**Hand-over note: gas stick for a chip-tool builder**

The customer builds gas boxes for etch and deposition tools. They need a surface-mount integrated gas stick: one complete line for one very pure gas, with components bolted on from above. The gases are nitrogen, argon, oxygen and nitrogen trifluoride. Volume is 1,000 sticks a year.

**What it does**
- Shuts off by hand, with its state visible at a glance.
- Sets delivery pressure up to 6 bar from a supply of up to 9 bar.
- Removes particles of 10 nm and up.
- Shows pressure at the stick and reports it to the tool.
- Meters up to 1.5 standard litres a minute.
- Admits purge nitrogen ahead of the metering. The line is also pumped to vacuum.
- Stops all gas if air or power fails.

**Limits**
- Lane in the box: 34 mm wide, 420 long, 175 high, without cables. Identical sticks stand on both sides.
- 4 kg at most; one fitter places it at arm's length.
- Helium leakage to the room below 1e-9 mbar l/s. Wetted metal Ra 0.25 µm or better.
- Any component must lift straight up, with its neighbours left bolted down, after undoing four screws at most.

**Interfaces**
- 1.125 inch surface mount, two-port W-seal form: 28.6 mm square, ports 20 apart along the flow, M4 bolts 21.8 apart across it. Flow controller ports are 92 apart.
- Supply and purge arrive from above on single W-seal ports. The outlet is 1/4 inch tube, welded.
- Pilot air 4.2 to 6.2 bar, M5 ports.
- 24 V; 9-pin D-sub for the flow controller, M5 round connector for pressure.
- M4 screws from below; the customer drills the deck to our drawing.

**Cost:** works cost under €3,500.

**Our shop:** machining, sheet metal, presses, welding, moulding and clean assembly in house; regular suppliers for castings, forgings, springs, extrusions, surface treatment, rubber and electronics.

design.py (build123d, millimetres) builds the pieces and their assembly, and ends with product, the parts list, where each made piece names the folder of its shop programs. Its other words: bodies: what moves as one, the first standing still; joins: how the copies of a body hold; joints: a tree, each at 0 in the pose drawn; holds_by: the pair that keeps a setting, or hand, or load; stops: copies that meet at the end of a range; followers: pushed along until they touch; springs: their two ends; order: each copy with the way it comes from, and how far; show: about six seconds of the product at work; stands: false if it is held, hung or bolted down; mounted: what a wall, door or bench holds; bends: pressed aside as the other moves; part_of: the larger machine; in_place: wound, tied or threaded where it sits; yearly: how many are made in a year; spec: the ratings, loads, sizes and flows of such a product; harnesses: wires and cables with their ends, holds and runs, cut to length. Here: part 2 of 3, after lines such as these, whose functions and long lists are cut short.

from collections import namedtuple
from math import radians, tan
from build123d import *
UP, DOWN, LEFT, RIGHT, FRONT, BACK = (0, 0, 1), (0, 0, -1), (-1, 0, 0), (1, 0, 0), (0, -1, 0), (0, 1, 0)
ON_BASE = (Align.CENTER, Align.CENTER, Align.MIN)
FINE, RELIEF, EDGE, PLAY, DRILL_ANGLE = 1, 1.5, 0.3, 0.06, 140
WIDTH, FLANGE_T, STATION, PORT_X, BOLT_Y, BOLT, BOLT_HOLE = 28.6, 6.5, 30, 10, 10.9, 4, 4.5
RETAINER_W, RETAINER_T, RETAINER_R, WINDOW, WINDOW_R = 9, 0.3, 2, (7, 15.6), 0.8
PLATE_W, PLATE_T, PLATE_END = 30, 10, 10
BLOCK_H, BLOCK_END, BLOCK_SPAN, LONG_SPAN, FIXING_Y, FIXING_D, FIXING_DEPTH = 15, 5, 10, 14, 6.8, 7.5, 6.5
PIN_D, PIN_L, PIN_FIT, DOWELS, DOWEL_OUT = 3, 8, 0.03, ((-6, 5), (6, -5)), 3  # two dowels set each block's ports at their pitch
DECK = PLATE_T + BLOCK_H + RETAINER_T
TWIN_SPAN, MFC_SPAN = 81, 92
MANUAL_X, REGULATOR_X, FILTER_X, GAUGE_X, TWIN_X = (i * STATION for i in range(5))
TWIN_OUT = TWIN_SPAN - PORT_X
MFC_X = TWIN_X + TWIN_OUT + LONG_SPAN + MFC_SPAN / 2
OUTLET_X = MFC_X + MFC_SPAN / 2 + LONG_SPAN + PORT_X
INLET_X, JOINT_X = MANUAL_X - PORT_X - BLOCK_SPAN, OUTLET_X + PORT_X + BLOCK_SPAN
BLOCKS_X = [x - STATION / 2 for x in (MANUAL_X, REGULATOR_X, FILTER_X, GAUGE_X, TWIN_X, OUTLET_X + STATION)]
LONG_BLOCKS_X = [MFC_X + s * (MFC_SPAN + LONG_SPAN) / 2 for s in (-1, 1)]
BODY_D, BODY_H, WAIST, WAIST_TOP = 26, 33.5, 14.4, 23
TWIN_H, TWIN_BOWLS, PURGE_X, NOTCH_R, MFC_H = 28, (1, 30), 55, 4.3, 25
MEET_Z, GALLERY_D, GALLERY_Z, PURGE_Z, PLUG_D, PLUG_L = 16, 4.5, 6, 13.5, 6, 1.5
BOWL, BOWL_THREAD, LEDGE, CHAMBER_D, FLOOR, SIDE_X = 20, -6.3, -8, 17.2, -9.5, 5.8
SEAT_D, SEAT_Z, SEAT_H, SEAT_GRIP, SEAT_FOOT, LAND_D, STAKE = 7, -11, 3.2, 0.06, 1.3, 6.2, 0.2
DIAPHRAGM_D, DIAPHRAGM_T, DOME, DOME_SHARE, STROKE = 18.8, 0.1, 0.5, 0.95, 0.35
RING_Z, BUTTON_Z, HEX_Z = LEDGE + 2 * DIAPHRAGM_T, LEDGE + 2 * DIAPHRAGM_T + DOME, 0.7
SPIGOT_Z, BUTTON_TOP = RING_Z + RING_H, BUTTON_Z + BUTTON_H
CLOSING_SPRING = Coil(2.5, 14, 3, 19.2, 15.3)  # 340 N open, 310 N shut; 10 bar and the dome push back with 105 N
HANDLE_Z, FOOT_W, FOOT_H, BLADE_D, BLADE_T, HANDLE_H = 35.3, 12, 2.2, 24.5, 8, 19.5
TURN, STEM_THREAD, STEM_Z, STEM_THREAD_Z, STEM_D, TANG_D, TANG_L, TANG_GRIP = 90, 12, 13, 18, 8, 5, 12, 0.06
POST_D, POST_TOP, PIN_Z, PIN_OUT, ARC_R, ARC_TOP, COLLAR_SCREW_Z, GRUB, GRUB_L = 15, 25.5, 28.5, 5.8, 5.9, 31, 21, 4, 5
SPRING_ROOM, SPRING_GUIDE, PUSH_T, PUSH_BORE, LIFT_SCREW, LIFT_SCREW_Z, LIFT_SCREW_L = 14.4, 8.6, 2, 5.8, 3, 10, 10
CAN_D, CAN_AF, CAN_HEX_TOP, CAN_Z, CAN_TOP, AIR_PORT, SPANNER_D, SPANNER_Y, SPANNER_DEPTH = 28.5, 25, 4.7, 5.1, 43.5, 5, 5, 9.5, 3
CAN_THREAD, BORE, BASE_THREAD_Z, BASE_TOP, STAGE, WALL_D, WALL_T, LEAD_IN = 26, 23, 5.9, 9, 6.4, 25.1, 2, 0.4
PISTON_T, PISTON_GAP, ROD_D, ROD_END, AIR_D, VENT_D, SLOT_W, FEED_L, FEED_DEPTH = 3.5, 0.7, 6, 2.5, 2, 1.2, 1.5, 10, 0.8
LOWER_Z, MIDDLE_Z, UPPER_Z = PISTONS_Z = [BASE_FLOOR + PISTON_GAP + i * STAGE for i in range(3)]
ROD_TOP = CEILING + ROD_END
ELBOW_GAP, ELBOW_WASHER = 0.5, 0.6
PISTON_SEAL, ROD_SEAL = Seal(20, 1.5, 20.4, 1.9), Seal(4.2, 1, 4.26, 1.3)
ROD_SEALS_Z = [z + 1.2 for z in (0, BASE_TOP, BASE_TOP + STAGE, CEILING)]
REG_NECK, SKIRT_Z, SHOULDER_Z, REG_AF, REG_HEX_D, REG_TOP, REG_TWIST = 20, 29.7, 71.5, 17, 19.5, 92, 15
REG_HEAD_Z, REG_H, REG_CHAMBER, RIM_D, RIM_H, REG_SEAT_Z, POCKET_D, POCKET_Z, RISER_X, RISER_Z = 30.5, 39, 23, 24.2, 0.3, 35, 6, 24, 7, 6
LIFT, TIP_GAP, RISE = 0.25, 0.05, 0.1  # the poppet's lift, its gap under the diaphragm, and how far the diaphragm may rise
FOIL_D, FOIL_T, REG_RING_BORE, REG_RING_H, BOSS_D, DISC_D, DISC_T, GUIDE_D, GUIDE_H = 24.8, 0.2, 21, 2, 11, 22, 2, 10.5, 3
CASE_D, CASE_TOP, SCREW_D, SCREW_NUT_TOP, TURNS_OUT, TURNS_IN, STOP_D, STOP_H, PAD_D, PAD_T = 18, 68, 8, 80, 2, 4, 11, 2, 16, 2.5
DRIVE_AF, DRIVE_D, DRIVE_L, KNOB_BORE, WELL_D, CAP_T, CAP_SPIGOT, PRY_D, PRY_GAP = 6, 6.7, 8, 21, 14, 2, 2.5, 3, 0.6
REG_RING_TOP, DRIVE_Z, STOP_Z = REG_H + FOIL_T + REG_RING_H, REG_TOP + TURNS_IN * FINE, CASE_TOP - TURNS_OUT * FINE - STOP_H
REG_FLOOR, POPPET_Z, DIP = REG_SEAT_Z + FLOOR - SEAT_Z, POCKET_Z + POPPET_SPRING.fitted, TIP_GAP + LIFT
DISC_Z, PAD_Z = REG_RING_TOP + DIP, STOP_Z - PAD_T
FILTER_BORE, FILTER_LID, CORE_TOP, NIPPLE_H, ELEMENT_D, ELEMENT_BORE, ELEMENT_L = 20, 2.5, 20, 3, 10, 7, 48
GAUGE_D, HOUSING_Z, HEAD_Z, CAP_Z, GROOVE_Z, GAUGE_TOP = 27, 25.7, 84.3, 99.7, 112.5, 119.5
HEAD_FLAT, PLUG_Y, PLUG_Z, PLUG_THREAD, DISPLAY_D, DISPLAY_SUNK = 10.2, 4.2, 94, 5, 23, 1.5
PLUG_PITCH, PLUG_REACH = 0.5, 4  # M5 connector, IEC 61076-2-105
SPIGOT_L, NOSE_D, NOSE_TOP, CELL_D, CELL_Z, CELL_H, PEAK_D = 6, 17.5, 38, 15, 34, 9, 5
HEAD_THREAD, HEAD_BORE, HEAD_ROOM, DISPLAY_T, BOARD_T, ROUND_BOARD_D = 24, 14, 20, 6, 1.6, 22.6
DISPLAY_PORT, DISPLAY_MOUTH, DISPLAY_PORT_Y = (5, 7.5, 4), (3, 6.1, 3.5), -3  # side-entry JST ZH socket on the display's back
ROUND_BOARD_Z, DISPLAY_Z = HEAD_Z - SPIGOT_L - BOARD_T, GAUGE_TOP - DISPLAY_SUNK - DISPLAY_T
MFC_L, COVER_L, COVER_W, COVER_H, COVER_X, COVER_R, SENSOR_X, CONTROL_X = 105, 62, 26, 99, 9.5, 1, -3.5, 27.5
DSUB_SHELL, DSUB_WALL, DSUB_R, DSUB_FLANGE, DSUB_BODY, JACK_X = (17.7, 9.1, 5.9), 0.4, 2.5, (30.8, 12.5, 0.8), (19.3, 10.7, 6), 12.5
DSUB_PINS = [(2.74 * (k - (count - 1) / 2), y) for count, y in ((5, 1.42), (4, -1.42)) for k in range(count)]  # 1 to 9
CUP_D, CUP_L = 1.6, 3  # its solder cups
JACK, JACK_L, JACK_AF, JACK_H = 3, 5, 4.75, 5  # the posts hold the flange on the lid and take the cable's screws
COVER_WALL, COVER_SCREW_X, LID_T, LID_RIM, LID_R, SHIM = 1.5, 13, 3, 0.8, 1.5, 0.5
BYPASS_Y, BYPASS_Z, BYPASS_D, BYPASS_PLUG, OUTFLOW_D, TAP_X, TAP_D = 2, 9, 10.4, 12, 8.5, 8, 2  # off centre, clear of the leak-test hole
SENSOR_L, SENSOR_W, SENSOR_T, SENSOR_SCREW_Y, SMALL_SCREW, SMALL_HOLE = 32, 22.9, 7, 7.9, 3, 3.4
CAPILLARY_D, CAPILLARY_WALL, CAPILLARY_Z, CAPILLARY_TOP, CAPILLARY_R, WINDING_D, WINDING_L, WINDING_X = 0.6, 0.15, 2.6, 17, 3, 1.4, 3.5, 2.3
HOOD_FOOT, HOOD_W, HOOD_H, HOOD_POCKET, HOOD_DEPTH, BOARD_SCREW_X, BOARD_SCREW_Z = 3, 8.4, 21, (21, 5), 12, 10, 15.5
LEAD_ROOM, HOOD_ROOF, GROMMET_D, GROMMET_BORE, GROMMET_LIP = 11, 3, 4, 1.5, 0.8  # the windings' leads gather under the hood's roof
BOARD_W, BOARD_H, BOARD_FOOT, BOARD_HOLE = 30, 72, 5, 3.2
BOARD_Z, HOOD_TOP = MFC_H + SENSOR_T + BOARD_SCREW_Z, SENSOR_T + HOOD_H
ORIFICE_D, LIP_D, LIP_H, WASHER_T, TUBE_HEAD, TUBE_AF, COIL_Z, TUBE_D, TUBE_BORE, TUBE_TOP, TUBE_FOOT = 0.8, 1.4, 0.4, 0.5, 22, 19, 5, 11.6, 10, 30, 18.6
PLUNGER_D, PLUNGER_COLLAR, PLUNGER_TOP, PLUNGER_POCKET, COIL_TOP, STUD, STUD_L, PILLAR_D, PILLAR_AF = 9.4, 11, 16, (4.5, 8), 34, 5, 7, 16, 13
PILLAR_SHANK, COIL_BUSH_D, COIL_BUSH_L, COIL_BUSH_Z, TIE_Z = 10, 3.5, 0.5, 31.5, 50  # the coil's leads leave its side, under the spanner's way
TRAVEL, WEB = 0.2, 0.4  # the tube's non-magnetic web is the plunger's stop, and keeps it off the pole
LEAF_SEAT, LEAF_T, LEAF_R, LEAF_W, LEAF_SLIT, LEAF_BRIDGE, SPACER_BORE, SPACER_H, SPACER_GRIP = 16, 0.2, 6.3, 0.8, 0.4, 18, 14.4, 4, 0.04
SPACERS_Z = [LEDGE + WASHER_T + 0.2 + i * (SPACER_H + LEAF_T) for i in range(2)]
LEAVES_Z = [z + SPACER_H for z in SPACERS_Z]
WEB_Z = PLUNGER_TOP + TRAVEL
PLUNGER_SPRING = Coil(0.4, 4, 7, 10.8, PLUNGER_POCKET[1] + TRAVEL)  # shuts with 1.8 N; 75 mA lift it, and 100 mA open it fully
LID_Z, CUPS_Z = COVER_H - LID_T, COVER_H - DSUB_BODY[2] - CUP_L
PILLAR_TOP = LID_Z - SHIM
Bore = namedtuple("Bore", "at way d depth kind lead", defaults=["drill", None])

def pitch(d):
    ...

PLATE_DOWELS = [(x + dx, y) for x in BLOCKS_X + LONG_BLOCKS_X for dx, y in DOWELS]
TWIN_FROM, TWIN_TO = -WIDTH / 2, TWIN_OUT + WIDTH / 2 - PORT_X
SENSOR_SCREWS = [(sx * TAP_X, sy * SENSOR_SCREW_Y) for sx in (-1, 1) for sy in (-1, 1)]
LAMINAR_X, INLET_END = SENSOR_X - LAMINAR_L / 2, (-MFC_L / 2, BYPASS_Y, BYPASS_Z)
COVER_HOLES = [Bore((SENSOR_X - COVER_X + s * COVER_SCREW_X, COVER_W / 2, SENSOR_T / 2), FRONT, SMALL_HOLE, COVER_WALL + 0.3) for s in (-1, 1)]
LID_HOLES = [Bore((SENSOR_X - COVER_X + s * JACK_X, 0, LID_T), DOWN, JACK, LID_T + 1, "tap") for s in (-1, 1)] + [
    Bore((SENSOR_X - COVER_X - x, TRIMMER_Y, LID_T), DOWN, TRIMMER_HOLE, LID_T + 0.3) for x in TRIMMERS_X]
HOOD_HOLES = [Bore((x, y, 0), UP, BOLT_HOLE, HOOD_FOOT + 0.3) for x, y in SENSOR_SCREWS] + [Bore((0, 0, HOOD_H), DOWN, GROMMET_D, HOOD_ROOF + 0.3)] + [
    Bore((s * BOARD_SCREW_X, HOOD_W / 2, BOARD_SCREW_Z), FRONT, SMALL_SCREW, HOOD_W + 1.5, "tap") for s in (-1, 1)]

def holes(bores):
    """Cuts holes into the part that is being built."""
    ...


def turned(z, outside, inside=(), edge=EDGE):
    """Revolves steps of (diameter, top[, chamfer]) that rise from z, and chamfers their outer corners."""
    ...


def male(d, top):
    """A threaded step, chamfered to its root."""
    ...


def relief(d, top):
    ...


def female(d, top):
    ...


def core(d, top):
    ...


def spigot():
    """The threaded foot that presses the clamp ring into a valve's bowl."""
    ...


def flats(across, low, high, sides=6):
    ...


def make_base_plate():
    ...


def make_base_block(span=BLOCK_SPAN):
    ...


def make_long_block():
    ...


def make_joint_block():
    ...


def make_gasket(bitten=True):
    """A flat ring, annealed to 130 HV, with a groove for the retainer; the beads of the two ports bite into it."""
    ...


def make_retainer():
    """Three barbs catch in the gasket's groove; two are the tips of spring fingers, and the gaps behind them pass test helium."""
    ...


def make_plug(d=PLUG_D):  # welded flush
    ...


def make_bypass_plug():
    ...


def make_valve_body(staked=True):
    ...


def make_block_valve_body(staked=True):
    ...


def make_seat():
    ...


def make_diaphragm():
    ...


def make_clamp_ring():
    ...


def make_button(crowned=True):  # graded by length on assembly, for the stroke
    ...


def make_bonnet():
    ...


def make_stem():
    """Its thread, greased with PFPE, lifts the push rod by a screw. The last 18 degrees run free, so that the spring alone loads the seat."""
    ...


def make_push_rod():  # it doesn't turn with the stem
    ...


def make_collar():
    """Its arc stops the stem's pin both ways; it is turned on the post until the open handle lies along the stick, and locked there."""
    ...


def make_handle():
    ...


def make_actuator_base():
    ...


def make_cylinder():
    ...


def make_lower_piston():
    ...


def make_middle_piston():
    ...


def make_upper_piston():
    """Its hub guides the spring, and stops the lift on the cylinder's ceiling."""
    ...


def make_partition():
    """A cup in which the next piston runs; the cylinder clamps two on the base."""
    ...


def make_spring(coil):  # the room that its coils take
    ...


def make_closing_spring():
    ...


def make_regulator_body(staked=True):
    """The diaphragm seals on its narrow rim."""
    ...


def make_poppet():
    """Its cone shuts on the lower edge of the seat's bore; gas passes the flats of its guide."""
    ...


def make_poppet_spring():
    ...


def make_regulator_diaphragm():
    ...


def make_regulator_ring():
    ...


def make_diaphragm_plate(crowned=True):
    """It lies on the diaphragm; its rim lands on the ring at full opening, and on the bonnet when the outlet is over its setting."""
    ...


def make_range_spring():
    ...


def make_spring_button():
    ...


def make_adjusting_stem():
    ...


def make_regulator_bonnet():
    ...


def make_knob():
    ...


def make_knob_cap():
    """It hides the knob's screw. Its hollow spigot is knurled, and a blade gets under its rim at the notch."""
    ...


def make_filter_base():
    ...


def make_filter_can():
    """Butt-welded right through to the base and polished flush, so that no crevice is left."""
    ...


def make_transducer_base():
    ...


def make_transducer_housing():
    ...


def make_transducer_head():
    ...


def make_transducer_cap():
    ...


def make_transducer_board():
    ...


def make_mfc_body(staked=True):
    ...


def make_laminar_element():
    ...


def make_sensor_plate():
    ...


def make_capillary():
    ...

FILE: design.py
def make_sensor_hood():
    """It keeps the capillary at an even temperature, and carries the board."""
    with BuildPart() as p:
        Box(SENSOR_L, SENSOR_W, HOOD_FOOT, align=ON_BASE)
        Box(SENSOR_L, HOOD_W, HOOD_H, align=ON_BASE)
        for length, depth in (HOOD_POCKET[0], HOOD_DEPTH), (LEAD_ROOM, HOOD_H - HOOD_ROOF):
            with BuildSketch():
                SlotOverall(length, HOOD_POCKET[1])
            extrude(amount=depth, mode=Mode.SUBTRACT)
        holes(HOOD_HOLES)
    return p.part


def make_orifice():
    with BuildPart() as p:
        turned(0, [(SEAT_D + SEAT_GRIP, SEAT_FOOT, 0.1), (LAND_D, SEAT_H - LIP_H), (LIP_D, SEAT_H, 0)], [(ORIFICE_D, SEAT_H, 0)])
    return p.part


def make_tube_gasket():
    with BuildPart() as p:
        turned(0, [(DIAPHRAGM_D, WASHER_T)], [(CHAMBER_D, WASHER_T)], edge=0)
    return p.part


def make_valve_tube():
    """Its web shuts the gas in; the pole stands dry in the socket above."""
    shoulder = LEAVES_Z[1] + LEAF_T
    with BuildPart() as p:
        turned(LEDGE + WASHER_T, [(TUBE_FOOT, SPIGOT_Z), *spigot(), (TUBE_HEAD, COIL_Z), (TUBE_D, TUBE_TOP, 0)],
               [(LEAF_SEAT, shoulder), (SPACER_BORE, shoulder + 0.6, 0), (TUBE_BORE, WEB_Z, 0), (0, TUBE_TOP)])
        flats(TUBE_AF, HEX_Z, COIL_Z)
        holes([Bore((0, 0, TUBE_TOP), DOWN, TUBE_BORE, TUBE_TOP - WEB_Z - WEB, "flat")])
    return p.part


def make_plunger():
    """It hangs in the two guide springs, 0.3 clear of the tube, and rubs nowhere."""
    with BuildPart() as p:
        turned(SEAT_Z + SEAT_H, [(PLUNGER_D, LEAVES_Z[0] + LEAF_T), (PLUNGER_COLLAR, LEAVES_Z[1]), (PLUNGER_D, PLUNGER_TOP)],
               [(0, PLUNGER_TOP - PLUNGER_POCKET[1]), (PLUNGER_POCKET[0], PLUNGER_TOP, 0)], edge=0.15)
    return p.part


def make_guide_spring():
    """A narrow ring, bridged twice to the hub and twice to the rim: it gives along the axis only."""
    with BuildPart() as p:
        with BuildSketch():
            Circle(LEAF_SEAT / 2 - PLAY / 2)
            Circle(PLUNGER_D / 2 + PLAY / 2, mode=Mode.SUBTRACT)
            for i in range(4):
                r = LEAF_R + (-1) ** i * (LEAF_W + LEAF_SLIT) / 2
                arc = Edge.make_circle(r, start_angle=LEAF_BRIDGE / 2, end_angle=180 - LEAF_BRIDGE / 2)
                SlotArc(arc, LEAF_SLIT, rotation=90 * i, mode=Mode.SUBTRACT)
        extrude(amount=LEAF_T)
    return p.part


def make_guide_ring():  # two are pressed into the valve tube, and clamp the rims of the guide springs
    with BuildPart() as p:
        turned(0, [(LEAF_SEAT + SPACER_GRIP, SPACER_H, 0.15)], [(SPACER_BORE, SPACER_H, 0)])
    return p.part


def make_plunger_spring():
    return make_spring(PLUNGER_SPRING)


def make_pole():
    with BuildPart() as p:
        turned(WEB_Z + WEB, [(TUBE_BORE - PLAY, TUBE_TOP), (TUBE_D, COIL_TOP - 0.3, 0), relief(STUD, COIL_TOP + 1), male(STUD, COIL_TOP + STUD_L)])
    return p.part


def make_pillar():
    """The coil's nut, which also takes the lid's screw."""
    with BuildPart() as p:
        turned(COIL_TOP, [(PILLAR_D, COIL_TOP + STUD_L), (PILLAR_SHANK, PILLAR_TOP)],
               [female(STUD, COIL_TOP + STUD_L + 1.5), core(STUD, COIL_TOP + STUD_L + 3.5), (0, PILLAR_TOP - 10), core(BOLT, PILLAR_TOP - 8),
                female(BOLT, PILLAR_TOP)])
        flats(PILLAR_AF, COIL_TOP, COIL_TOP + STUD_L, 2)
    return p.part


def make_cover():
    with BuildPart() as p:
        with BuildSketch():
            RectangleRounded(COVER_L, COVER_W, COVER_R)
            Rectangle(COVER_L - 2 * COVER_WALL, COVER_W - 2 * COVER_WALL, mode=Mode.SUBTRACT)
        extrude(amount=COVER_H)
        chamfer([e for end in p.faces().filter_by(Axis.Z) for e in end.outer_wire().edges()], EDGE)
        with BuildSketch(Plane.XY.offset(COVER_H)):
            RectangleRounded(COVER_L - 2 * LID_RIM, COVER_W - 2 * LID_RIM, LID_R)
        extrude(amount=-LID_T, mode=Mode.SUBTRACT)
        holes(COVER_HOLES)
    return p.part


def make_lid(drilled=True):
    with BuildPart() as p:
        with BuildSketch():
            RectangleRounded(COVER_L - 2 * LID_RIM - 0.3, COVER_W - 2 * LID_RIM - 0.3, LID_R)
            with Locations((SENSOR_X - COVER_X, 0)):
                RectangleRounded(DSUB_BODY[0] + 0.4, DSUB_BODY[1] + 0.4, DSUB_R, mode=Mode.SUBTRACT)
            with Locations((CONTROL_X - COVER_X, 0)):
                Circle(BOLT_HOLE / 2, mode=Mode.SUBTRACT)
        extrude(amount=LID_T)
        if drilled:
            holes(LID_HOLES)
    return p.part


def make_mfc_board():
    with BuildPart() as p:
        with BuildSketch():
            with Locations((0, BOARD_H / 2 - BOARD_FOOT)):
                Rectangle(BOARD_W, BOARD_H)
            with GridLocations(2 * BOARD_SCREW_X, 0, 2, 1):
                Circle(BOARD_HOLE / 2, mode=Mode.SUBTRACT)
        extrude(amount=BOARD_T)
    return p.part


# Bought parts
def make_screw(d, length):
    head, key = {3: (5.5, 2.5), 4: (7, 3)}[d]
    with BuildPart() as p:
        turned(-length, [(d, 0, 0.12 * d), (head, d, 0)])
        chamfer(p.edges().sort_by(Axis.Z)[-1], 0.09 * d)
        with BuildSketch(Plane.XY.offset(d)):
            RegularPolygon(key / 2, 6, major_radius=False)
        extrude(amount=-0.55 * d, mode=Mode.SUBTRACT)
    return p.part


def make_button_screw(d, length):
    key = {3: 2, 4: 2.5}[d]
    with BuildPart() as p:
        turned(-length, [(d, 0), (1.9 * d, 0.55 * d, 0)])
        fillet(p.edges().sort_by(Axis.Z)[-1], 0.45 * d)
        with BuildSketch(Plane.XY.offset(0.55 * d)):
            RegularPolygon(key / 2, 6, major_radius=False)
        extrude(amount=-0.33 * d, mode=Mode.SUBTRACT)
    return p.part


def make_set_screw():
    with BuildPart() as p:
        turned(-GRUB_L, [(GRUB, 0)])
        with BuildSketch():
            RegularPolygon(1, 6, major_radius=False)
        extrude(amount=-2, mode=Mode.SUBTRACT)
    return p.part


def make_ring(d, bore, length):
    with BuildPart() as p:
        turned(0, [(d, length)], [(bore, length)], edge=0)
    return p.part


def make_o_ring(seal):
    with BuildPart() as p:
        Torus((seal.bore + seal.cord) / 2, seal.cord / 2)
    return p.part


def make_element():
    with BuildPart() as p:
        turned(0, [(ELEMENT_D, ELEMENT_L)], [(ELEMENT_BORE, ELEMENT_L - 1.5), (0, ELEMENT_L)])
    return p.part


def make_elbow():
    """Push-in elbow at 45 degrees for 4 mm pilot tube."""
    with BuildPart() as p:
        turned(-3.5, [(AIR_PORT, 0), (9, 4), (8, 13)])
        flats(8, 0, 4)
        with Locations(Location((0, 0, 13), (0, -45, 0))):
            Sphere(4.8)
            Cylinder(4.8, 11, align=ON_BASE)
            Cylinder(2, 11, align=ON_BASE, mode=Mode.SUBTRACT)
        holes([Bore((0, 0, -3.5), UP, AIR_D, 17.5, "flat")])
    return p.part


def make_signal_plug():
    with BuildPart() as p:
        turned(-PLUG_REACH, [(PLUG_THREAD, 0), (7, 7)])
        with Locations((4, 0, 4.7)):
            Box(7, 3, 2)
    return p.part


def make_breather():
    with BuildPart() as p:
        turned(-4, [(PLUG_THREAD, 0), (8, 8.5)])
        flats(7, 0, 8.5)
    return p.part


def make_display():
    behind = Align.MAX, Align.CENTER, Align.CENTER
    with BuildPart() as p:
        Cylinder(DISPLAY_D / 2 - 0.1, DISPLAY_T, align=ON_BASE)
        with Locations((0, DISPLAY_PORT_Y, -DISPLAY_PORT[2] / 2)):
            Box(*DISPLAY_PORT, align=behind)
            Box(*DISPLAY_MOUTH, align=behind, mode=Mode.SUBTRACT)
    return p.part


def make_grommet():
    """It grips the sensor's four leads, and keeps draughts off the windings."""
    with BuildPart() as p:
        turned(-HOOD_ROOF - GROMMET_LIP, [(GROMMET_D + GROMMET_LIP, -HOOD_ROOF), (GROMMET_D, 0), (GROMMET_D + 2, GROMMET_LIP)],
               [(GROMMET_BORE, GROMMET_LIP)], edge=0.15)
    return p.part


def make_solenoid():
    with BuildPart() as p:
        turned(COIL_Z, [(TUBE_HEAD, COIL_TOP)], [(TUBE_D + 0.3, COIL_TOP)], edge=0)
        with Locations((-TUBE_HEAD / 2, 0, COIL_BUSH_Z)):
            Cylinder(COIL_BUSH_D / 2, 2 * COIL_BUSH_L, rotation=(0, 90, 0))
    return p.part


def make_dsub():
    (length, width, height), flange_t = DSUB_SHELL, DSUB_FLANGE[2]
    with BuildPart() as p:
        with BuildSketch():
            RectangleRounded(*DSUB_BODY[:2], DSUB_R)
        extrude(amount=-DSUB_BODY[2])
        with Locations([(x, y, -DSUB_BODY[2] - CUP_L) for x, y in DSUB_PINS]):
            Cylinder(CUP_D / 2, CUP_L, align=ON_BASE)
        with BuildSketch():
            RectangleRounded(*DSUB_FLANGE[:2], 1)
            with GridLocations(2 * JACK_X, 0, 2, 1):
                Circle(JACK / 2 + 0.1, mode=Mode.SUBTRACT)
        extrude(amount=flange_t)
        with BuildSketch(Plane.XY.offset(flange_t)) as shell:
            Trapezoid(length + 2 * DSUB_R * (1 / tan(radians(40)) - 1), width, 80, rotation=180)
            fillet(shell.vertices(), DSUB_R)
            offset(amount=-DSUB_WALL, mode=Mode.SUBTRACT)
            with Locations(DSUB_PINS):
                Circle(0.5)
        extrude(amount=height)
    return p.part


def make_jack_post():
    with BuildPart() as p:
        turned(-JACK_L, [(JACK, 0), (1.12 * JACK_AF, JACK_H)], [(0, 1), (2.85, JACK_H, 0)])
        flats(JACK_AF, 0, JACK_H)
    return p.part


# Places
SQUARE_X = [MANUAL_X, REGULATOR_X, FILTER_X, GAUGE_X, OUTLET_X]
SHORT_PORTS = [x + s * PORT_X for x in SQUARE_X for s in (-1, 1)] + [TWIN_X - PORT_X, JOINT_X]
LONG_PORTS = [TWIN_X + TWIN_OUT, MFC_X - MFC_SPAN / 2, MFC_X + MFC_SPAN / 2]
VALVES = [(MANUAL_X, DECK + BODY_H), *[(TWIN_X + x, DECK + TWIN_H) for x in TWIN_BOWLS], (OUTLET_X, DECK + BODY_H)]
SPRING_SEATS = [(x, z + UPPER_Z + PISTON_T) for x, z in VALVES[1:]] + [(MANUAL_X, DECK + BODY_H + BUTTON_TOP + PUSH_T)]
MFC_TOP = DECK + MFC_H

if __name__ == "__main__":
    def copies(piece, places, z=0):
        return [place * Pos(0, 0, z) * piece for place in places]

    valves = [Pos(x, 0, z) for x, z in VALVES]
    manual, actuators = valves[0], valves[1:]
    regulator, strainer, gauge, twin, mfc = (Pos(x, 0, DECK) for x in (REGULATOR_X, FILTER_X, GAUGE_X, TWIN_X, MFC_X))
    sensor, control, cover = (Pos(MFC_X + x, 0, MFC_TOP) for x in (SENSOR_X, CONTROL_X, COVER_X))
    ports = [Pos(x, 0, PLATE_T + BLOCK_H) for x in SHORT_PORTS + LONG_PORTS]
    to_right, to_left, to_back = Rot(0, 90, 0), Rot(0, -90, 0), Rot(-90, 0, 0)
    assembly = Compound(children=[
        Pos() * make_base_plate(),  # Base plate-1
        *copies(make_ring(PIN_D, 0, PIN_L), [Pos(x, y) for x, y in PLATE_DOWELS], PLATE_T + DOWEL_OUT - PIN_L),  # Dowel
        *copies(make_base_block(), [Pos(x, 0) for x in BLOCKS_X], PLATE_T),  # Base block
        *copies(make_long_block(), [Pos(x, 0) for x in LONG_BLOCKS_X], PLATE_T),  # Long block
        *copies(make_screw(4, 16), [Pos(x, s * FIXING_Y) for x in BLOCKS_X + LONG_BLOCKS_X for s in (-1, 1)], PLATE_T + BLOCK_H - FIXING_DEPTH),  # Block screw
        *copies(make_retainer(), ports),  # Retainer
        *copies(make_gasket(), ports + [sensor * Pos(s * TAP_X, 0) for s in (-1, 1)], RETAINER_T / 2),  # Gasket
        *copies(make_screw(4, 12), [Pos(x, s * BOLT_Y) for x in SHORT_PORTS for s in (-1, 1)], DECK + FLANGE_T),  # Flange bolt
        *copies(make_screw(4, 30), [Pos(x, s * BOLT_Y) for x in LONG_PORTS for s in (-1, 1)], MFC_TOP),  # Long bolt
        Pos(JOINT_X, 0, DECK) * make_joint_block(),  # Joint block-1
        *copies(make_valve_body(), [Pos(MANUAL_X, 0), Pos(OUTLET_X, 0)], DECK),  # Valve body
        twin * make_block_valve_body(),  # Block valve body-1
        *copies(make_plug(), [p * to_left for p in (twin * Pos(TWIN_TO, 0, GALLERY_Z), twin * Pos(TWIN_TO, 0, PURGE_Z), mfc * Pos(MFC_L / 2, 0, BYPASS_Z))]),  # Plug
        *copies(make_seat(), [v * Pos(0, 0, SEAT_Z) for v in valves] + [regulator * Pos(0, 0, REG_SEAT_Z)]),  # Seat
        *copies(make_diaphragm(), [v * Pos(0, 0, z) for z in (0, DIAPHRAGM_T) for v in valves], LEDGE),  # Diaphragm
        *copies(make_clamp_ring(), valves, RING_Z),  # Clamp ring
        *copies(make_button(), valves, BUTTON_Z),  # Button
        manual * make_bonnet(),  # Bonnet-1
        manual * make_stem(),  # Stem-1
        manual * make_push_rod(),  # Push rod-1
        manual * Pos(0, 0, LIFT_SCREW_Z) * Rot(180, 0, 0) * make_screw(LIFT_SCREW, LIFT_SCREW_L),  # Lift screw-1
        manual * Pos(PIN_OUT, 0, PIN_Z) * to_left * make_ring(PIN_D, 0, PIN_L),  # Stop pin-1
        manual * make_collar(),  # Collar-1
        manual * Pos(0, (POST_D - PLAY) / 2 + GRUB_L, COLLAR_SCREW_Z) * to_back * make_set_screw(),  # Collar screw-1
        manual * Pos(0, 0, HANDLE_Z) * make_handle(),  # Handle-1
        *copies(make_actuator_base(), actuators),  # Actuator base
        *copies(make_lower_piston(), actuators),  # Lower piston
        *copies(make_partition(), [a * Pos(0, 0, z) for a in actuators for z in (0, STAGE)], BASE_TOP),  # Partition
        *copies(make_middle_piston(), actuators),  # Middle piston
        *copies(make_upper_piston(), actuators),  # Upper piston
        *copies(make_o_ring(PISTON_SEAL), [a * Pos(0, 0, z) for a in actuators for z in PISTONS_Z], PISTON_T / 2),  # Piston seal
        *copies(make_o_ring(ROD_SEAL), [a * Pos(0, 0, z) for a in actuators for z in ROD_SEALS_Z]),  # Rod seal
        *copies(make_closing_spring(), [Pos(x, 0, z) for x, z in SPRING_SEATS]),  # Closing spring
        *copies(make_cylinder(), actuators),  # Cylinder
        actuators[2] * Pos(0, 0, CAN_TOP) * make_ring(8, AIR_PORT, ELBOW_WASHER),  # Elbow washer-1
        actuators[2] * Pos(0, 0, CAN_TOP + ELBOW_GAP) * make_elbow(),  # Air elbow-1
        regulator * make_regulator_body(),  # Regulator body-1
        regulator * make_poppet(),  # Poppet-1
        regulator * Pos(0, 0, POCKET_Z) * make_poppet_spring(),  # Poppet spring-1
        regulator * Pos(0, 0, REG_H) * make_regulator_diaphragm(),  # Regulator diaphragm-1
        regulator * Pos(0, 0, REG_H + FOIL_T) * make_regulator_ring(),  # Regulator ring-1
        regulator * make_diaphragm_plate(),  # Diaphragm plate-1
        regulator * Pos(0, 0, DISC_Z + DISC_T) * make_range_spring(),  # Range spring-1
        regulator * make_spring_button(),  # Spring button-1
        regulator * make_adjusting_stem(),  # Adjusting stem-1
        regulator * Rot(0, 0, REG_TWIST) * make_regulator_bonnet(),  # Regulator bonnet-1
        regulator * make_knob(),  # Knob-1
        regulator * Pos(0, 0, DRIVE_Z + DRIVE_L) * make_ring(9, 4.3, 0.8),  # Knob washer-1
        regulator * Pos(0, 0, DRIVE_Z + DRIVE_L + 0.8) * make_screw(4, 6),  # Knob screw-1
        regulator * make_knob_cap(),  # Knob cap-1
        strainer * make_filter_base(),  # Filter base-1
        strainer * Pos(0, 0, CORE_TOP) * make_element(),  # Filter element-1
        strainer * make_filter_can(),  # Filter can-1
        gauge * make_transducer_base(),  # Transducer base-1
        gauge * Pos(0, 0, CELL_Z) * make_ring(CELL_D - PLAY, 0, CELL_H),  # Pressure cell-1
        gauge * make_transducer_housing(),  # Transducer housing-1
        gauge * Pos(0, 0, ROUND_BOARD_Z) * make_transducer_board(),  # Transducer board-1
        gauge * make_transducer_head(),  # Transducer head-1
        gauge * Pos(-HEAD_FLAT, PLUG_Y, PLUG_Z) * to_left * make_signal_plug(),  # Signal plug-1
        gauge * Pos(-HEAD_FLAT, -PLUG_Y, PLUG_Z) * to_left * make_breather(),  # Breather-1
        gauge * make_transducer_cap(),  # Transducer cap-1

        gauge * Pos(0, 0, DISPLAY_Z) * make_display(),  # Display-1
        mfc * make_mfc_body(),  # MFC body-1
        mfc * Pos(LAMINAR_X, BYPASS_Y, BYPASS_Z) * to_right * make_laminar_element(),  # Laminar element-1
        mfc * Pos(INLET_END) * to_right * make_bypass_plug(),  # Bypass plug-1
        sensor * make_sensor_plate(),  # Sensor plate-1
        sensor * make_capillary(),  # Capillary-1
        *copies(make_ring(WINDING_D, CAPILLARY_D, WINDING_L), [sensor * Pos(s * WINDING_X, 0, CAPILLARY_TOP) * to_right for s in (-1, 1)], -WINDING_L / 2),  # Sensor winding
        sensor * Pos(0, 0, SENSOR_T) * make_sensor_hood(),  # Sensor hood-1
        sensor * Pos(0, 0, HOOD_TOP) * make_grommet(),  # Sensor grommet-1
        *copies(make_screw(4, 16), [sensor * Pos(x, y) for x, y in SENSOR_SCREWS], SENSOR_T + HOOD_FOOT),  # Sensor screw
        control * Pos(0, 0, SEAT_Z) * make_orifice(),  # Orifice-1
        control * Pos(0, 0, LEDGE) * make_tube_gasket(),  # Tube gasket-1
        control * make_plunger(),  # Plunger-1
        *copies(make_guide_spring(), [control * Pos(0, 0, z) for z in LEAVES_Z]),  # Guide spring
        *copies(make_guide_ring(), [control * Pos(0, 0, z) for z in SPACERS_Z]),  # Guide ring
        control * Pos(0, 0, PLUNGER_TOP - PLUNGER_POCKET[1]) * make_plunger_spring(),  # Plunger spring-1
        control * make_valve_tube(),  # Valve tube-1
        control * make_pole(),  # Pole-1
        control * make_solenoid(),  # Solenoid coil-1
        control * make_pillar(),  # Pillar-1
        mfc * Pos(SENSOR_X, HOOD_W / 2, BOARD_Z) * Rot(0, 0, 180) * Rot(90, 0, 0) * make_mfc_board(),  # MFC board-1
        *copies(make_screw(3, 8), [mfc * Pos(SENSOR_X + s * BOARD_SCREW_X, HOOD_W / 2 + BOARD_T, BOARD_Z) * to_back for s in (-1, 1)]),  # Board screw
        sensor * Pos(0, 0, COVER_H) * make_dsub(),  # D-sub-1
        *copies(make_jack_post(), [sensor * Pos(s * JACK_X, 0) for s in (-1, 1)], COVER_H + DSUB_FLANGE[2]),  # Jack post
        cover * make_cover(),  # Cover-1
        *copies(make_button_screw(3, 6), [cover * Pos(hole.at) * to_back for hole in COVER_HOLES]),  # Cover screw
        control * Pos(0, 0, PILLAR_TOP) * make_ring(8, BOLT + 0.1, SHIM),  # Lid shim-1
        cover * Pos(0, 0, LID_Z) * make_lid(),  # Lid-1
        control * Pos(0, 0, COVER_H) * make_button_screw(4, 10),  # Lid screw-1
    ])


def made(material, finish, *names, **words):
    return {n: {"folder": n.lower().replace(" ", "_"), "material": material, "finish": finish, **words} for n in names}


def bought(name, finish, material, grams, **words):
    return {"bought": name, "finish": finish, "material": material, "grams": grams, **words}


def threaded(name, *threads):
    """Planned threads of a made piece: (male, diameter, from z, to z[, x])."""
    pieces[name]["threads"] = [{"male": m, "d": d, "pitch": pitch(d), "from": [*(x or [0]), 0, a], "to": [*(x or [0]), 0, b]} for m, d, a, b, *x in threads]


def stud(d, length, lead=None):
    return [{"male": True, "d": d, "pitch": lead or pitch(d), "from": [0, 0, 0], "to": [0, 0, -length]}]


def each(name, first, last=None):
    return [f"{name}-{i}" for i in range(first, (last or first) + 1)]


def put(*names, way=UP, travel=60):
    return {"put": [n if n[-1].isdigit() or n[0] == "@" else n + "-1" for n in names], "from": way, "travel": travel}


def group(name, *steps, way=UP, travel=60):
    """Built aside, then fitted as one."""
    return [{"group": name, "steps": [s for step in steps for s in (step if isinstance(step, list) else [step])]}, put("@" + name, way=way, travel=travel)]


def plies(n):
    return [f"Diaphragm-{n}", f"Diaphragm-{n + len(VALVES)}"]


def valve_trim(n):
    return [put(copy) for copy in (f"Seat-{n}", *plies(n), f"Clamp ring-{n}", f"Button-{n}")]


def actuator(n):
    big, small = each("Piston seal", 3 * n - 2, 3 * n), each("Rod seal", 4 * n - 3, 4 * n)
    stages = [[put(f"Partition-{2 * n - 2 + i}"), *group(f"stage {n}.{i}", put(f"{name} piston-{n}"), put(big[i], small[i + 1]))]
              for i, name in enumerate(("Middle", "Upper"), 1)]
    return group(f"actuator {n}", put(f"Lower piston-{n}"), put(big[0], small[1]), put(small[0], way=DOWN), put(f"Actuator base-{n}", way=DOWN),
                 *stages, put(f"Closing spring-{n}"), put(f"Cylinder-{n}"))


def at(x, z, y=0):
    return [x, y, z]


def flow(source, sink, opened, shut):
    """Gas from just under one mouth to just under another."""
    inlet, outlet = (at(x, z - 1.5) for x, z in (source, sink))
    return {"of": "nitrogen", "bar": 10, "in": inlet, "out": outlet, "open": opened, "shut": shut}


def in_gauge(x, y, z):
    return [GAUGE_X + x, y, DECK + z]


def in_mfc(x, y, z):
    """From the middle of the sensor's underside."""
    return [MFC_X + SENSOR_X + x, y, MFC_TOP + z]


def coiled(r, angle, from_z, to_z):
    """Slack that is led round the transducer's axis."""
    return [in_gauge(*Vector(r, 0, from_z + (to_z - from_z) * a / angle).rotate(Axis.Z, a)) for a in range(0, angle + 1, 45)]


def socket(board, ref, **words):
    return {"board": f"{board} board-1", "ref": ref, **words}


def twisted(*via):
    return {"via": via, "cover": "twisted"}


def wires(size, *rows):
    """Rows are (net, the unit's pin, colour, amps), in the order of the board's pins."""
    return [[net, pin, f"board.{n}", f"{size} {colour}", amps] for n, (net, pin, colour, amps) in enumerate(rows, 1)]


STEEL, BRIGHT = "stainless steel 316L", "polished stainless steel"
pieces = {
    **made(STEEL, BRIGHT, "Base block", "Long block", "Joint block", "Gasket", "Valve body", "Block valve body", "Plug", "Regulator body", "Guide ring",
           "Filter base", "Filter can", "Transducer base", "MFC body", "Bypass plug", "Laminar element", "Sensor plate", "Capillary",
           "Valve tube", "Button"),
    **made("stainless steel 304", BRIGHT, "Bonnet", "Actuator base", "Regulator bonnet", "Regulator ring", "Transducer housing", "Transducer head",
           "Transducer cap", "Diaphragm plate"),
    **made("stainless steel 17-4PH", BRIGHT, "Clamp ring", "Stem"),
    **made("stainless steel 430", BRIGHT, "Plunger", "Pole"),
    **made("stainless steel 316", BRIGHT, "Plunger spring", "Poppet spring"),
    **made("nickel alloy C-22", BRIGHT, "Poppet"),
    **made("stainless spring steel 301", BRIGHT, "Diaphragm", "Regulator diaphragm", "Guide spring", "Retainer", flexible=True),
    **made("nickel alloy 200", BRIGHT, "Tube gasket"),
    **made("spring steel", "steel", "Closing spring", "Range spring"),
    **made("brass C360", "brass", "Adjusting stem", "Spring button", "Push rod"),
    **made("aluminium 6061-T6", "aluminium", "Base plate", "Collar", "Cylinder", "Lower piston", "Middle piston", "Upper piston", "Partition", "Sensor hood",
           "Pillar"),
    **made("aluminium 6061-T6", "#55504e paint", "Handle", "Knob"),
    **made("aluminium 6063-T6", "aluminium", "Cover"),
    **made("aluminium 5052-H32", "aluminium", "Lid"),
    **made("PCTFE", "white plastic", "Seat", "Orifice"),
    **made("acetal (POM)", "white plastic", "Knob cap"),
    **made("FR4", "green plastic", "MFC board", "Transducer board"),
    **{name: {"bought": size, "finish": "stainless steel", "material": "stainless steel 316"} for name, size in {
        "Block screw": "ISO4762 M4x16", "Flange bolt": "ISO4762 M4x12", "Long bolt": "ISO4762 M4x30", "Knob screw": "ISO4762 M4x6", "Knob washer": "ISO7089 M4",
        "Sensor screw": "ISO4762 M4x16", "Board screw": "ISO4762 M3x8", "Lid screw": "ISO7380 M4x10", "Cover screw": "ISO7380 M3x6",
        "Collar screw": "ISO4026 M4x5", "Lift screw": "ISO4762 M3x10", "Stop pin": "ISO2338 3x8", "Dowel": "ISO2338 3x8"}.items()},
    "Piston seal": {"bought": f"ORING {PISTON_SEAL.bore}x{PISTON_SEAL.cord}", "material": "rubber FKM"},
    "Rod seal": {"bought": f"ORING {ROD_SEAL.bore}x{ROD_SEAL.cord}", "material": "rubber FKM"},
    "Elbow washer": bought("sealing washer for M5 fitting", "black rubber", "rubber NBR", 0.02),
    "Air elbow": bought("push-in elbow M5 for 4 mm tube", "chrome", "brass", 9, threads=stud(AIR_PORT, 3.5)),
    "Filter element": bought("porous sintered 316L filter element 10 x 48, 3 nm", "steel", STEEL, 9),
    "Pressure cell": bought("piezoresistive pressure sensor cell 15 x 9, 10 bar, 5 V 0.01 W", BRIGHT, STEEL, 10),
    "Display": bought("round LCD display 23 x 6, reads 0 to 10 bar from the signal, 5 V 0.01 W", "light grey plastic", "glass", 4),
    "Signal plug": bought("M5 panel connector, 3 poles, with latch and leads", "chrome", "brass", 3, threads=stud(PLUG_THREAD, PLUG_REACH, PLUG_PITCH)),
    "Breather": bought("M5 breather vent plug", "chrome", "stainless steel 304", 3, threads=stud(PLUG_THREAD, 4)),
    "Sensor winding": bought("nickel-iron sensing wire winding 300 ohm, 0.05 W", "copper", "nickel alloy 200", 0.03),
    "Sensor grommet": bought("slit silicone grommet for a 4 hole in a 3 wall, bore 1.5", "black rubber", "silicone", 0.08),
    "Solenoid coil": bought("solenoid coil in steel jacket 22 x 29, 24 V 3 W", "steel", "copper", 55),
    "Lid shim": bought("shim ring DIN 988 4 x 8, 0.2 to 0.8 as needed", "stainless steel", "stainless steel 304", 0.15),
    "D-sub": bought("D-sub plug, 9 pins, flanged, with solder cups", "chrome", "steel", 6),
    "Jack post": bought("D-sub jack post, 4-40 socket, M3 x 5 stud", "chrome", "brass", 1, threads=stud(JACK, JACK_L)),
}
for name in "Valve body", "Block valve body", "Regulator body", "MFC body", "Gasket":  # staked over their seats; bitten by the beads
    pieces[name]["set"] = True
FOOT = (True, BOWL, SPIGOT_Z, HEX_Z - RELIEF)
threaded("Valve tube", FOOT)
threaded("Valve body", (False, BOWL, BODY_H + BOWL_THREAD, BODY_H))
threaded("Block valve body", *[(False, BOWL, TWIN_H + BOWL_THREAD, TWIN_H, x) for x in TWIN_BOWLS])
threaded("MFC body", (False, BOWL, MFC_H + BOWL_THREAD, MFC_H, CONTROL_X))
threaded("Bonnet", FOOT, (False, STEM_THREAD, STEM_THREAD_Z - 1, POST_TOP))
threaded("Stem", (True, STEM_THREAD, STEM_THREAD_Z, POST_TOP), (False, LIFT_SCREW, STEM_Z, LIFT_SCREW_Z + LIFT_SCREW_L + 1))
threaded("Actuator base", FOOT, (True, CAN_THREAD, BASE_THREAD_Z, BASE_TOP))
threaded("Cylinder", (False, CAN_THREAD, CAN_Z, BASE_TOP + 0.8), (False, AIR_PORT, ROD_TOP + 0.2, CAN_TOP))
threaded("Regulator body", (True, CAN_THREAD, REG_HEAD_Z, REG_H - RIM_H))
threaded("Regulator bonnet", (False, CAN_THREAD, SKIRT_Z, REG_H + 0.8), (False, SCREW_D, CASE_TOP, SCREW_NUT_TOP))
threaded("Adjusting stem", (True, SCREW_D, STOP_Z + STOP_H + 2, DRIVE_Z), (False, BOLT, DRIVE_Z + DRIVE_L - 7.8, DRIVE_Z + DRIVE_L - 0.3))
threaded("Transducer base", (True, BOWL, HOUSING_Z + RELIEF, HOUSING_Z + SPIGOT_L))
threaded("Transducer housing", (False, BOWL, HOUSING_Z, HOUSING_Z + SPIGOT_L + 1.5), (False, HEAD_THREAD, HEAD_Z - SPIGOT_L, HEAD_Z))
threaded("Transducer head", (True, HEAD_THREAD, HEAD_Z - SPIGOT_L, HEAD_Z - RELIEF), (True, BOWL, CAP_Z + RELIEF, CAP_Z + SPIGOT_L))
threaded("Transducer cap", (False, BOWL, CAP_Z, CAP_Z + SPIGOT_L + 1.5))
threaded("Pole", (True, STUD, COIL_TOP + 1, COIL_TOP + STUD_L))
threaded("Pillar", (False, STUD, COIL_TOP, COIL_TOP + STUD_L + 1.5), (False, BOLT, PILLAR_TOP - 8, PILLAR_TOP))

AIR_VALVES = dict(enumerate(("process valve", "purge valve", "outlet valve"), 1))
BOWLS = ["Valve body-1", "Block valve body-1", "Block valve body-1", "Valve body-2"]
CONTROL_AT, INLET, PURGE = MFC_X + CONTROL_X, (INLET_X, PLATE_T + BLOCK_H), (TWIN_X + PURGE_X, DECK + TWIN_H)
LEAVES = each("Guide spring", 1, 2)
RUNNING = {"diaphragm": -DIP, "poppet": -LIFT, "plunger": TRAVEL}
WETTED = ("Base block", "Long block", "Joint block", "Gasket", "Valve body", "Block valve body", "Plug", "Seat", "Diaphragm", "Regulator body", "Poppet",
          "Poppet spring", "Regulator diaphragm", "Filter base", "Filter can", "Filter element", "Transducer base", "Pressure cell", "MFC body", "Bypass plug",
          "Laminar element", "Sensor plate", "Capillary", "Orifice", "Tube gasket", "Valve tube", "Plunger", "Plunger spring", "Guide spring", "Guide ring")
# The wiring lies inside the transducer and the flow controller; the cables and pilot tubes outside belong to the gas box
CELL_LOOP = coiled(6, 495, CELL_Z + CELL_H + 8, ROUND_BOARD_Z - 13)
DISPLAY_LOOP = coiled(7.5, 270, DISPLAY_Z - 2, CAP_Z + SPIGOT_L + 1) + [in_gauge(4, -3, CAP_Z)]
SIGNAL_LOOP = [in_gauge(x, y, PLUG_Z + z) for x, y, z in ((2, 3.5, 4), (-0.5, 1.5, 8), (-3.5, -0.5, 4))]
LID_LOOP = [in_mfc(x, y, CUPS_Z - z) for x, y, z in ((-2, -1, 19), (3, -4, 26), (8, -6.5, 19), (8, -6.5, 7), (8, -3, 3))]
harnesses = [
    # The housing is screwed on over the cell's loose leads; they are plugged in under the board while it is held over the housing's mouth
    {"name": "Cell lead", "after": "Transducer housing-1",
     "ends": {"cell": {"on": "Pressure cell-1", "by": "lead", "at": in_gauge(0, 0, CELL_Z + CELL_H), "out": UP, "row": BACK, "pitch": 1.5},
              "board": socket("Transducer", "J2")},
     "runs": [twisted("cell", 80, *CELL_LOOP, "board")],
     "wires": wires("AWG30 silicone", ("+5V", "cell.1", "red", 0.002), ("PLUS", "cell.2", "green", 0.001), ("MINUS", "cell.3", "white", 0.001),
                    ("GND", "cell.4", "black", 0.002))},
    # Plugged into the board first, it stands free while head and cap are screwed on round it; its slack is one turn under the display
    {"name": "Display lead", "after": "Transducer board-1",
     "ends": {"display": {"on": "Display-1", "by": "JST ZH 3", "at": in_gauge(0, DISPLAY_PORT_Y, DISPLAY_Z - DISPLAY_PORT[2] / 2), "out": RIGHT, "row": BACK},
              "board": socket("Transducer", "J3")},
     "runs": [twisted("display", 78, *DISPLAY_LOOP, "board")],
     "wires": wires("AWG30 silicone", ("+5V", "display.1", "red", 0.002), ("SIGNAL", "display.2", "white", 0.001), ("GND", "display.3", "black", 0.002))},
    # The crimped leads go in through the connector's hole, turn with it, and then get their housing. Tweezers plug it down the head's bore
    # once the head is tight, so that no thread twists the lead. Pins and colours: IEC 60947-5-2
    {"name": "Signal lead", "after": "@head",
     "ends": {"plug": {"on": "Signal plug-1", "by": "lead", "at": in_gauge(PLUG_REACH - HEAD_FLAT, PLUG_Y, PLUG_Z), "out": RIGHT, "row": UP, "pitch": 0.9},
              "board": socket("Transducer", "J1", fitted_in_place=True)},
     "runs": [["plug", 35, *SIGNAL_LOOP, "board"]],
     "wires": wires("AWG28 PTFE", ("+24V", "plug.1", "brown", 0.03), ("GND", "plug.3", "blue", 0.03), ("SIGNAL", "plug.4", "black", 0.001))},
    # Welded to the windings' ends and bedded in their varnish, then threaded through the hood; the grommet keeps any pull off the capillary.
    # The downstream winding lies at GND, so that flow raises MID
    {"name": "Sensor lead", "after": "Sensor winding-2",
     "ends": {**{name: {"on": f"Sensor winding-{n}", "by": "weld", "at": in_mfc(s * WINDING_X, 0, CAPILLARY_TOP + WINDING_D / 2), "out": UP, "row": RIGHT,
                        "pitch": WINDING_L - 1} for name, n, s in (("upstream", 1, -1), ("downstream", 2, 1))},
              "board": socket("MFC", "J2", after="Board screw-2", fitted_in_place=True)},
     "holds": {"grommet": {"by": "Sensor grommet-1", "at": in_mfc(0, 0, HOOD_TOP - HOOD_ROOF / 2), "along": UP, "after": "Sensor grommet-1"}},
     "runs": [["upstream", 9, "grommet"], ["downstream", 9, "grommet"], twisted("grommet", 35, "board")],
     "wires": wires("AWG32 PTFE", ("HEAT", "upstream.1", "red", 0.011), ("MID", "upstream.2", "white", 0.011), ("MID", "downstream.1", "white", 0.011),
                    ("GND", "downstream.2", "black", 0.011))},
    # Tied to the pillar, away from the sensor's lead and out of the cover's way
    {"name": "Coil lead", "after": "Board screw-2",
     "ends": {"coil": {"on": "Solenoid coil-1", "by": "lead", "at": at(CONTROL_AT - TUBE_HEAD / 2 - COIL_BUSH_L, MFC_TOP + COIL_BUSH_Z), "out": LEFT,
                       "row": BACK, "pitch": 1},
              "board": socket("MFC", "J3")},
     "holds": {"tie": {"tie": "Pillar-1", "at": at(CONTROL_AT - PILLAR_SHANK / 2 - 1, MFC_TOP + TIE_Z), "along": UP}},
     "runs": [twisted("coil", 25, "tie", 36, "board")],
     "wires": wires("AWG26 PTFE", ("+24V", "coil.1", "red", 0.125), ("COIL", "coil.2", "blue", 0.125))},
    # Soldered to the D-sub on the bench, with a shrink sleeve over each cup; its plug passes the lid's cut-out, and goes in while the lid is held off.
    # Pins as usual on 9-pin flow controllers: 2 flow, 3 supply, 4 its return, 6 set point, 7 signal common
    {"name": "D-sub lead", "after": "Lid shim-1",
     "ends": {"dsub": {"on": "D-sub-1", "by": "solder", "at": in_mfc(0, 0, CUPS_Z), "out": DOWN,
                       "pins": {str(n): in_mfc(*DSUB_PINS[n - 1], CUPS_Z) for n in (2, 3, 4, 6, 7)}},
              "board": socket("MFC", "J1")},
     "runs": [{"via": ["dsub", 70, *LID_LOOP, "board"], "cover": "ties"}],
     "wires": wires("AWG26 PTFE", ("GND", "dsub.4", "black", 0.2), ("VIN", "dsub.3", "red", 0.2), ("GND", "dsub.7", "grey", 0.001),
                    ("SIGNAL", "dsub.2", "white", 0.001), ("SET", "dsub.6", "yellow", 0.001))}]
product = {
    "name": "Surface-mount integrated gas stick", "yearly": 1000, "part_of": "gas box of a chip-making tool", "stands": False, "mounted": ["Base plate-1"],
    "pieces": pieces,
    "bodies": {
        "frame": ["Base plate-1"],
        "handle": ["Stem-1", "Stop pin-1", "Handle-1", "Lift screw-1"],
        "button": ["Push rod-1", "Button-1", *plies(1)],
        **{name: [f"Lower piston-{n}", f"Middle piston-{n}", f"Upper piston-{n}", f"Button-{n + 1}", *plies(n + 1), *each("Piston seal", 3 * n - 2, 3 * n),
                  *each("Rod seal", 4 * n - 3, 4 * n)]
           for n, name in AIR_VALVES.items()},
        "knob": ["Adjusting stem-1", "Spring button-1", "Knob-1", "Knob washer-1", "Knob screw-1", "Knob cap-1"],
        "diaphragm": ["Diaphragm plate-1", "Regulator diaphragm-1"],
        "poppet": ["Poppet-1"],
        "plunger": ["Plunger-1", *LEAVES]},
    "joins": [
        *[[body, f"Seat-{n}", "stake"] for n, body in enumerate([*BOWLS, "Regulator body-1"], 1)], ["MFC body-1", "Orifice-1", "stake"],
        *[[f"Retainer-{n}", f"Gasket-{n}", "snap"] for n in range(1, 16)], *[[pin, "Base plate-1", "press"] for pin in each("Dowel", 1, 16)],
        *[[ring, "Valve tube-1", "press"] for ring in each("Guide ring", 1, 2)], ["Laminar element-1", "MFC body-1", "press"], ["Stop pin-1", "Stem-1", "press"],
        ["Handle-1", "Stem-1", "press"], ["Knob cap-1", "Knob-1", "press"],
        # thread locker; it holds the lift screw where it gives the stroke, and the transducer's head where its plug faces the inlet
        ["Lift screw-1", "Stem-1", "glue"], ["Transducer housing-1", "Transducer base-1", "glue"], ["Transducer head-1", "Transducer housing-1", "glue"],
        # laser welds
        ["Plug-1", "Block valve body-1", "weld"], ["Plug-2", "Block valve body-1", "weld"], ["Plug-3", "MFC body-1", "weld"],
        ["Bypass plug-1", "MFC body-1", "weld"],
        ["Filter element-1", "Filter base-1", "weld"], ["Filter can-1", "Filter base-1", "weld"], ["Pressure cell-1", "Transducer base-1", "weld"],
        *[[leaf, "Plunger-1", "weld"] for leaf in LEAVES], ["Pole-1", "Valve tube-1", "weld"],
        # the sensor, and the electronics
        ["Capillary-1", "Sensor plate-1", "braze"], *[[w, "Capillary-1", "glue"] for w in each("Sensor winding", 1, 2)],
        ["Display-1", "Transducer cap-1", "glue"], ["Transducer board-1", "Transducer housing-1", "glue"]],
    "joints": [
        {"name": "handle", "type": "screw", "on": "frame", "moves": "handle", "at": at(*VALVES[0]), "axis": UP, "pitch": pitch(STEM_THREAD),
         "range": [-TURN, 0]},
        {"name": "button", "type": "slide", "on": "frame", "moves": "button", "at": at(*VALVES[0]), "axis": UP, "range": [-STROKE, 0]},
        # Pilot air holds these open; a tool never opens process and purge together
        *[{"name": name, "type": "slide", "on": "frame", "moves": name, "at": at(*VALVES[n]), "axis": UP, "range": [-STROKE, 0], "holds_by": "load"}
          for n, name in AIR_VALVES.items()],
        {"name": "knob", "type": "screw", "on": "frame", "moves": "knob", "at": at(REGULATOR_X, DECK + CASE_TOP), "axis": UP, "pitch": FINE,
         "range": [-360 * TURNS_IN, 360 * TURNS_OUT]},
        {"name": "diaphragm", "type": "slide", "on": "frame", "moves": "diaphragm", "at": at(REGULATOR_X, DECK + REG_H), "axis": UP, "range": [-DIP, RISE],
         "holds_by": "load"},  # the outlet pressure
        {"name": "poppet", "type": "slide", "on": "frame", "moves": "poppet", "at": at(REGULATOR_X, DECK + POPPET_Z), "axis": UP, "range": [-LIFT, 0]},
        {"name": "plunger", "type": "slide", "on": "frame", "moves": "plunger", "at": at(CONTROL_AT, MFC_TOP), "axis": UP, "range": [0, TRAVEL]}],
    "stops": [{"joint": joint, "at": value, "between": between} for joint, value, *between in [
        ("handle", 0, "Stop pin-1", "Collar-1"), ("handle", -TURN, "Stop pin-1", "Collar-1"), ("button", -STROKE, "Diaphragm-1", "Seat-1"),
        *[stop for n, name in AIR_VALVES.items()
          for stop in ((name, 0, f"Upper piston-{n}", f"Cylinder-{n}"), (name, -STROKE, f"Diaphragm-{n + 1}", f"Seat-{n + 1}"))],
        ("knob", 360 * TURNS_OUT, "Adjusting stem-1", "Regulator bonnet-1"), ("knob", -360 * TURNS_IN, "Knob-1", "Regulator bonnet-1"),
        ("diaphragm", -DIP, "Diaphragm plate-1", "Regulator ring-1"), ("diaphragm", RISE, "Diaphragm plate-1", "Regulator bonnet-1"),
        ("poppet", 0, "Poppet-1", "Seat-5"), ("plunger", 0, "Plunger-1", "Orifice-1"), ("plunger", TRAVEL, "Plunger-1", "Valve tube-1")]],
    "followers": [{"joint": "button", "between": ["Push rod-1", "Lift screw-1"], "toward": -1},
                  {"joint": "poppet", "between": ["Poppet-1", "Regulator diaphragm-1"], "toward": 1}],
    "bends": [*[[ply, body] for n, body in enumerate(BOWLS, 1) for ply in plies(n)], ["Regulator diaphragm-1", "Regulator body-1"],
              ["Regulator diaphragm-1", "Regulator ring-1"], ["Guide spring-1", "Guide ring-2"], ["Guide spring-2", "Valve tube-1"]],
    "springs": [
        *[{"copy": f"Closing spring-{n}", "from": [name, at(x, z)], "to": ["frame", at(x, z + CLOSING_SPRING.fitted)]}
          for n, (name, (x, z)) in enumerate(zip([*AIR_VALVES.values(), "button"], SPRING_SEATS), 1)],
        {"copy": "Range spring-1", "from": ["diaphragm", at(REGULATOR_X, DECK + DISC_Z + DISC_T)], "to": ["knob", at(REGULATOR_X, DECK + PAD_Z)]},
        {"copy": "Poppet spring-1", "from": ["frame", at(REGULATOR_X, DECK + POCKET_Z)], "to": ["poppet", at(REGULATOR_X, DECK + POPPET_Z)]},
        {"copy": "Plunger spring-1", "from": ["plunger", at(CONTROL_AT, MFC_TOP + PLUNGER_TOP - PLUNGER_POCKET[1])],
         "to": ["frame", at(CONTROL_AT, MFC_TOP + WEB_Z)]}],
    "harnesses": harnesses,
    "order": [
        put("Base plate"), put(*each("Dowel", 1, 16)), put(*each("Base block", 1, 6), *each("Long block", 1, 2)), put(*each("Block screw", 1, 16)),
        *[step for n in range(1, 16) for step in group(f"seal {n}", put(f"Gasket-{n}"), put(f"Retainer-{n}"))],
        *group("manual valve", put("Valve body"), valve_trim(1),
               group("bonnet", put("Bonnet"), put("Stem"), put("Stop pin", way=RIGHT), put("Closing spring-4", way=DOWN), put("Push rod", way=DOWN),
                     put("Lift screw", way=DOWN)),
               put("Collar"), put("Collar screw", way=BACK), put("Handle")),
        *group("regulator", put("Regulator body"), put("Poppet spring"), put("Poppet"), put("Seat-5"), put("Regulator diaphragm"), put("Regulator ring"),
               put("Diaphragm plate"), put("Range spring"), put("Spring button"),
               group("spring case", put("Regulator bonnet"), put("Adjusting stem", way=DOWN, travel=90)), put("Knob"), put("Knob washer"), put("Knob screw"),
               put("Knob cap"), travel=120),
        *group("filter", put("Filter base"), put("Filter element"), put("Filter can", travel=80), travel=130),
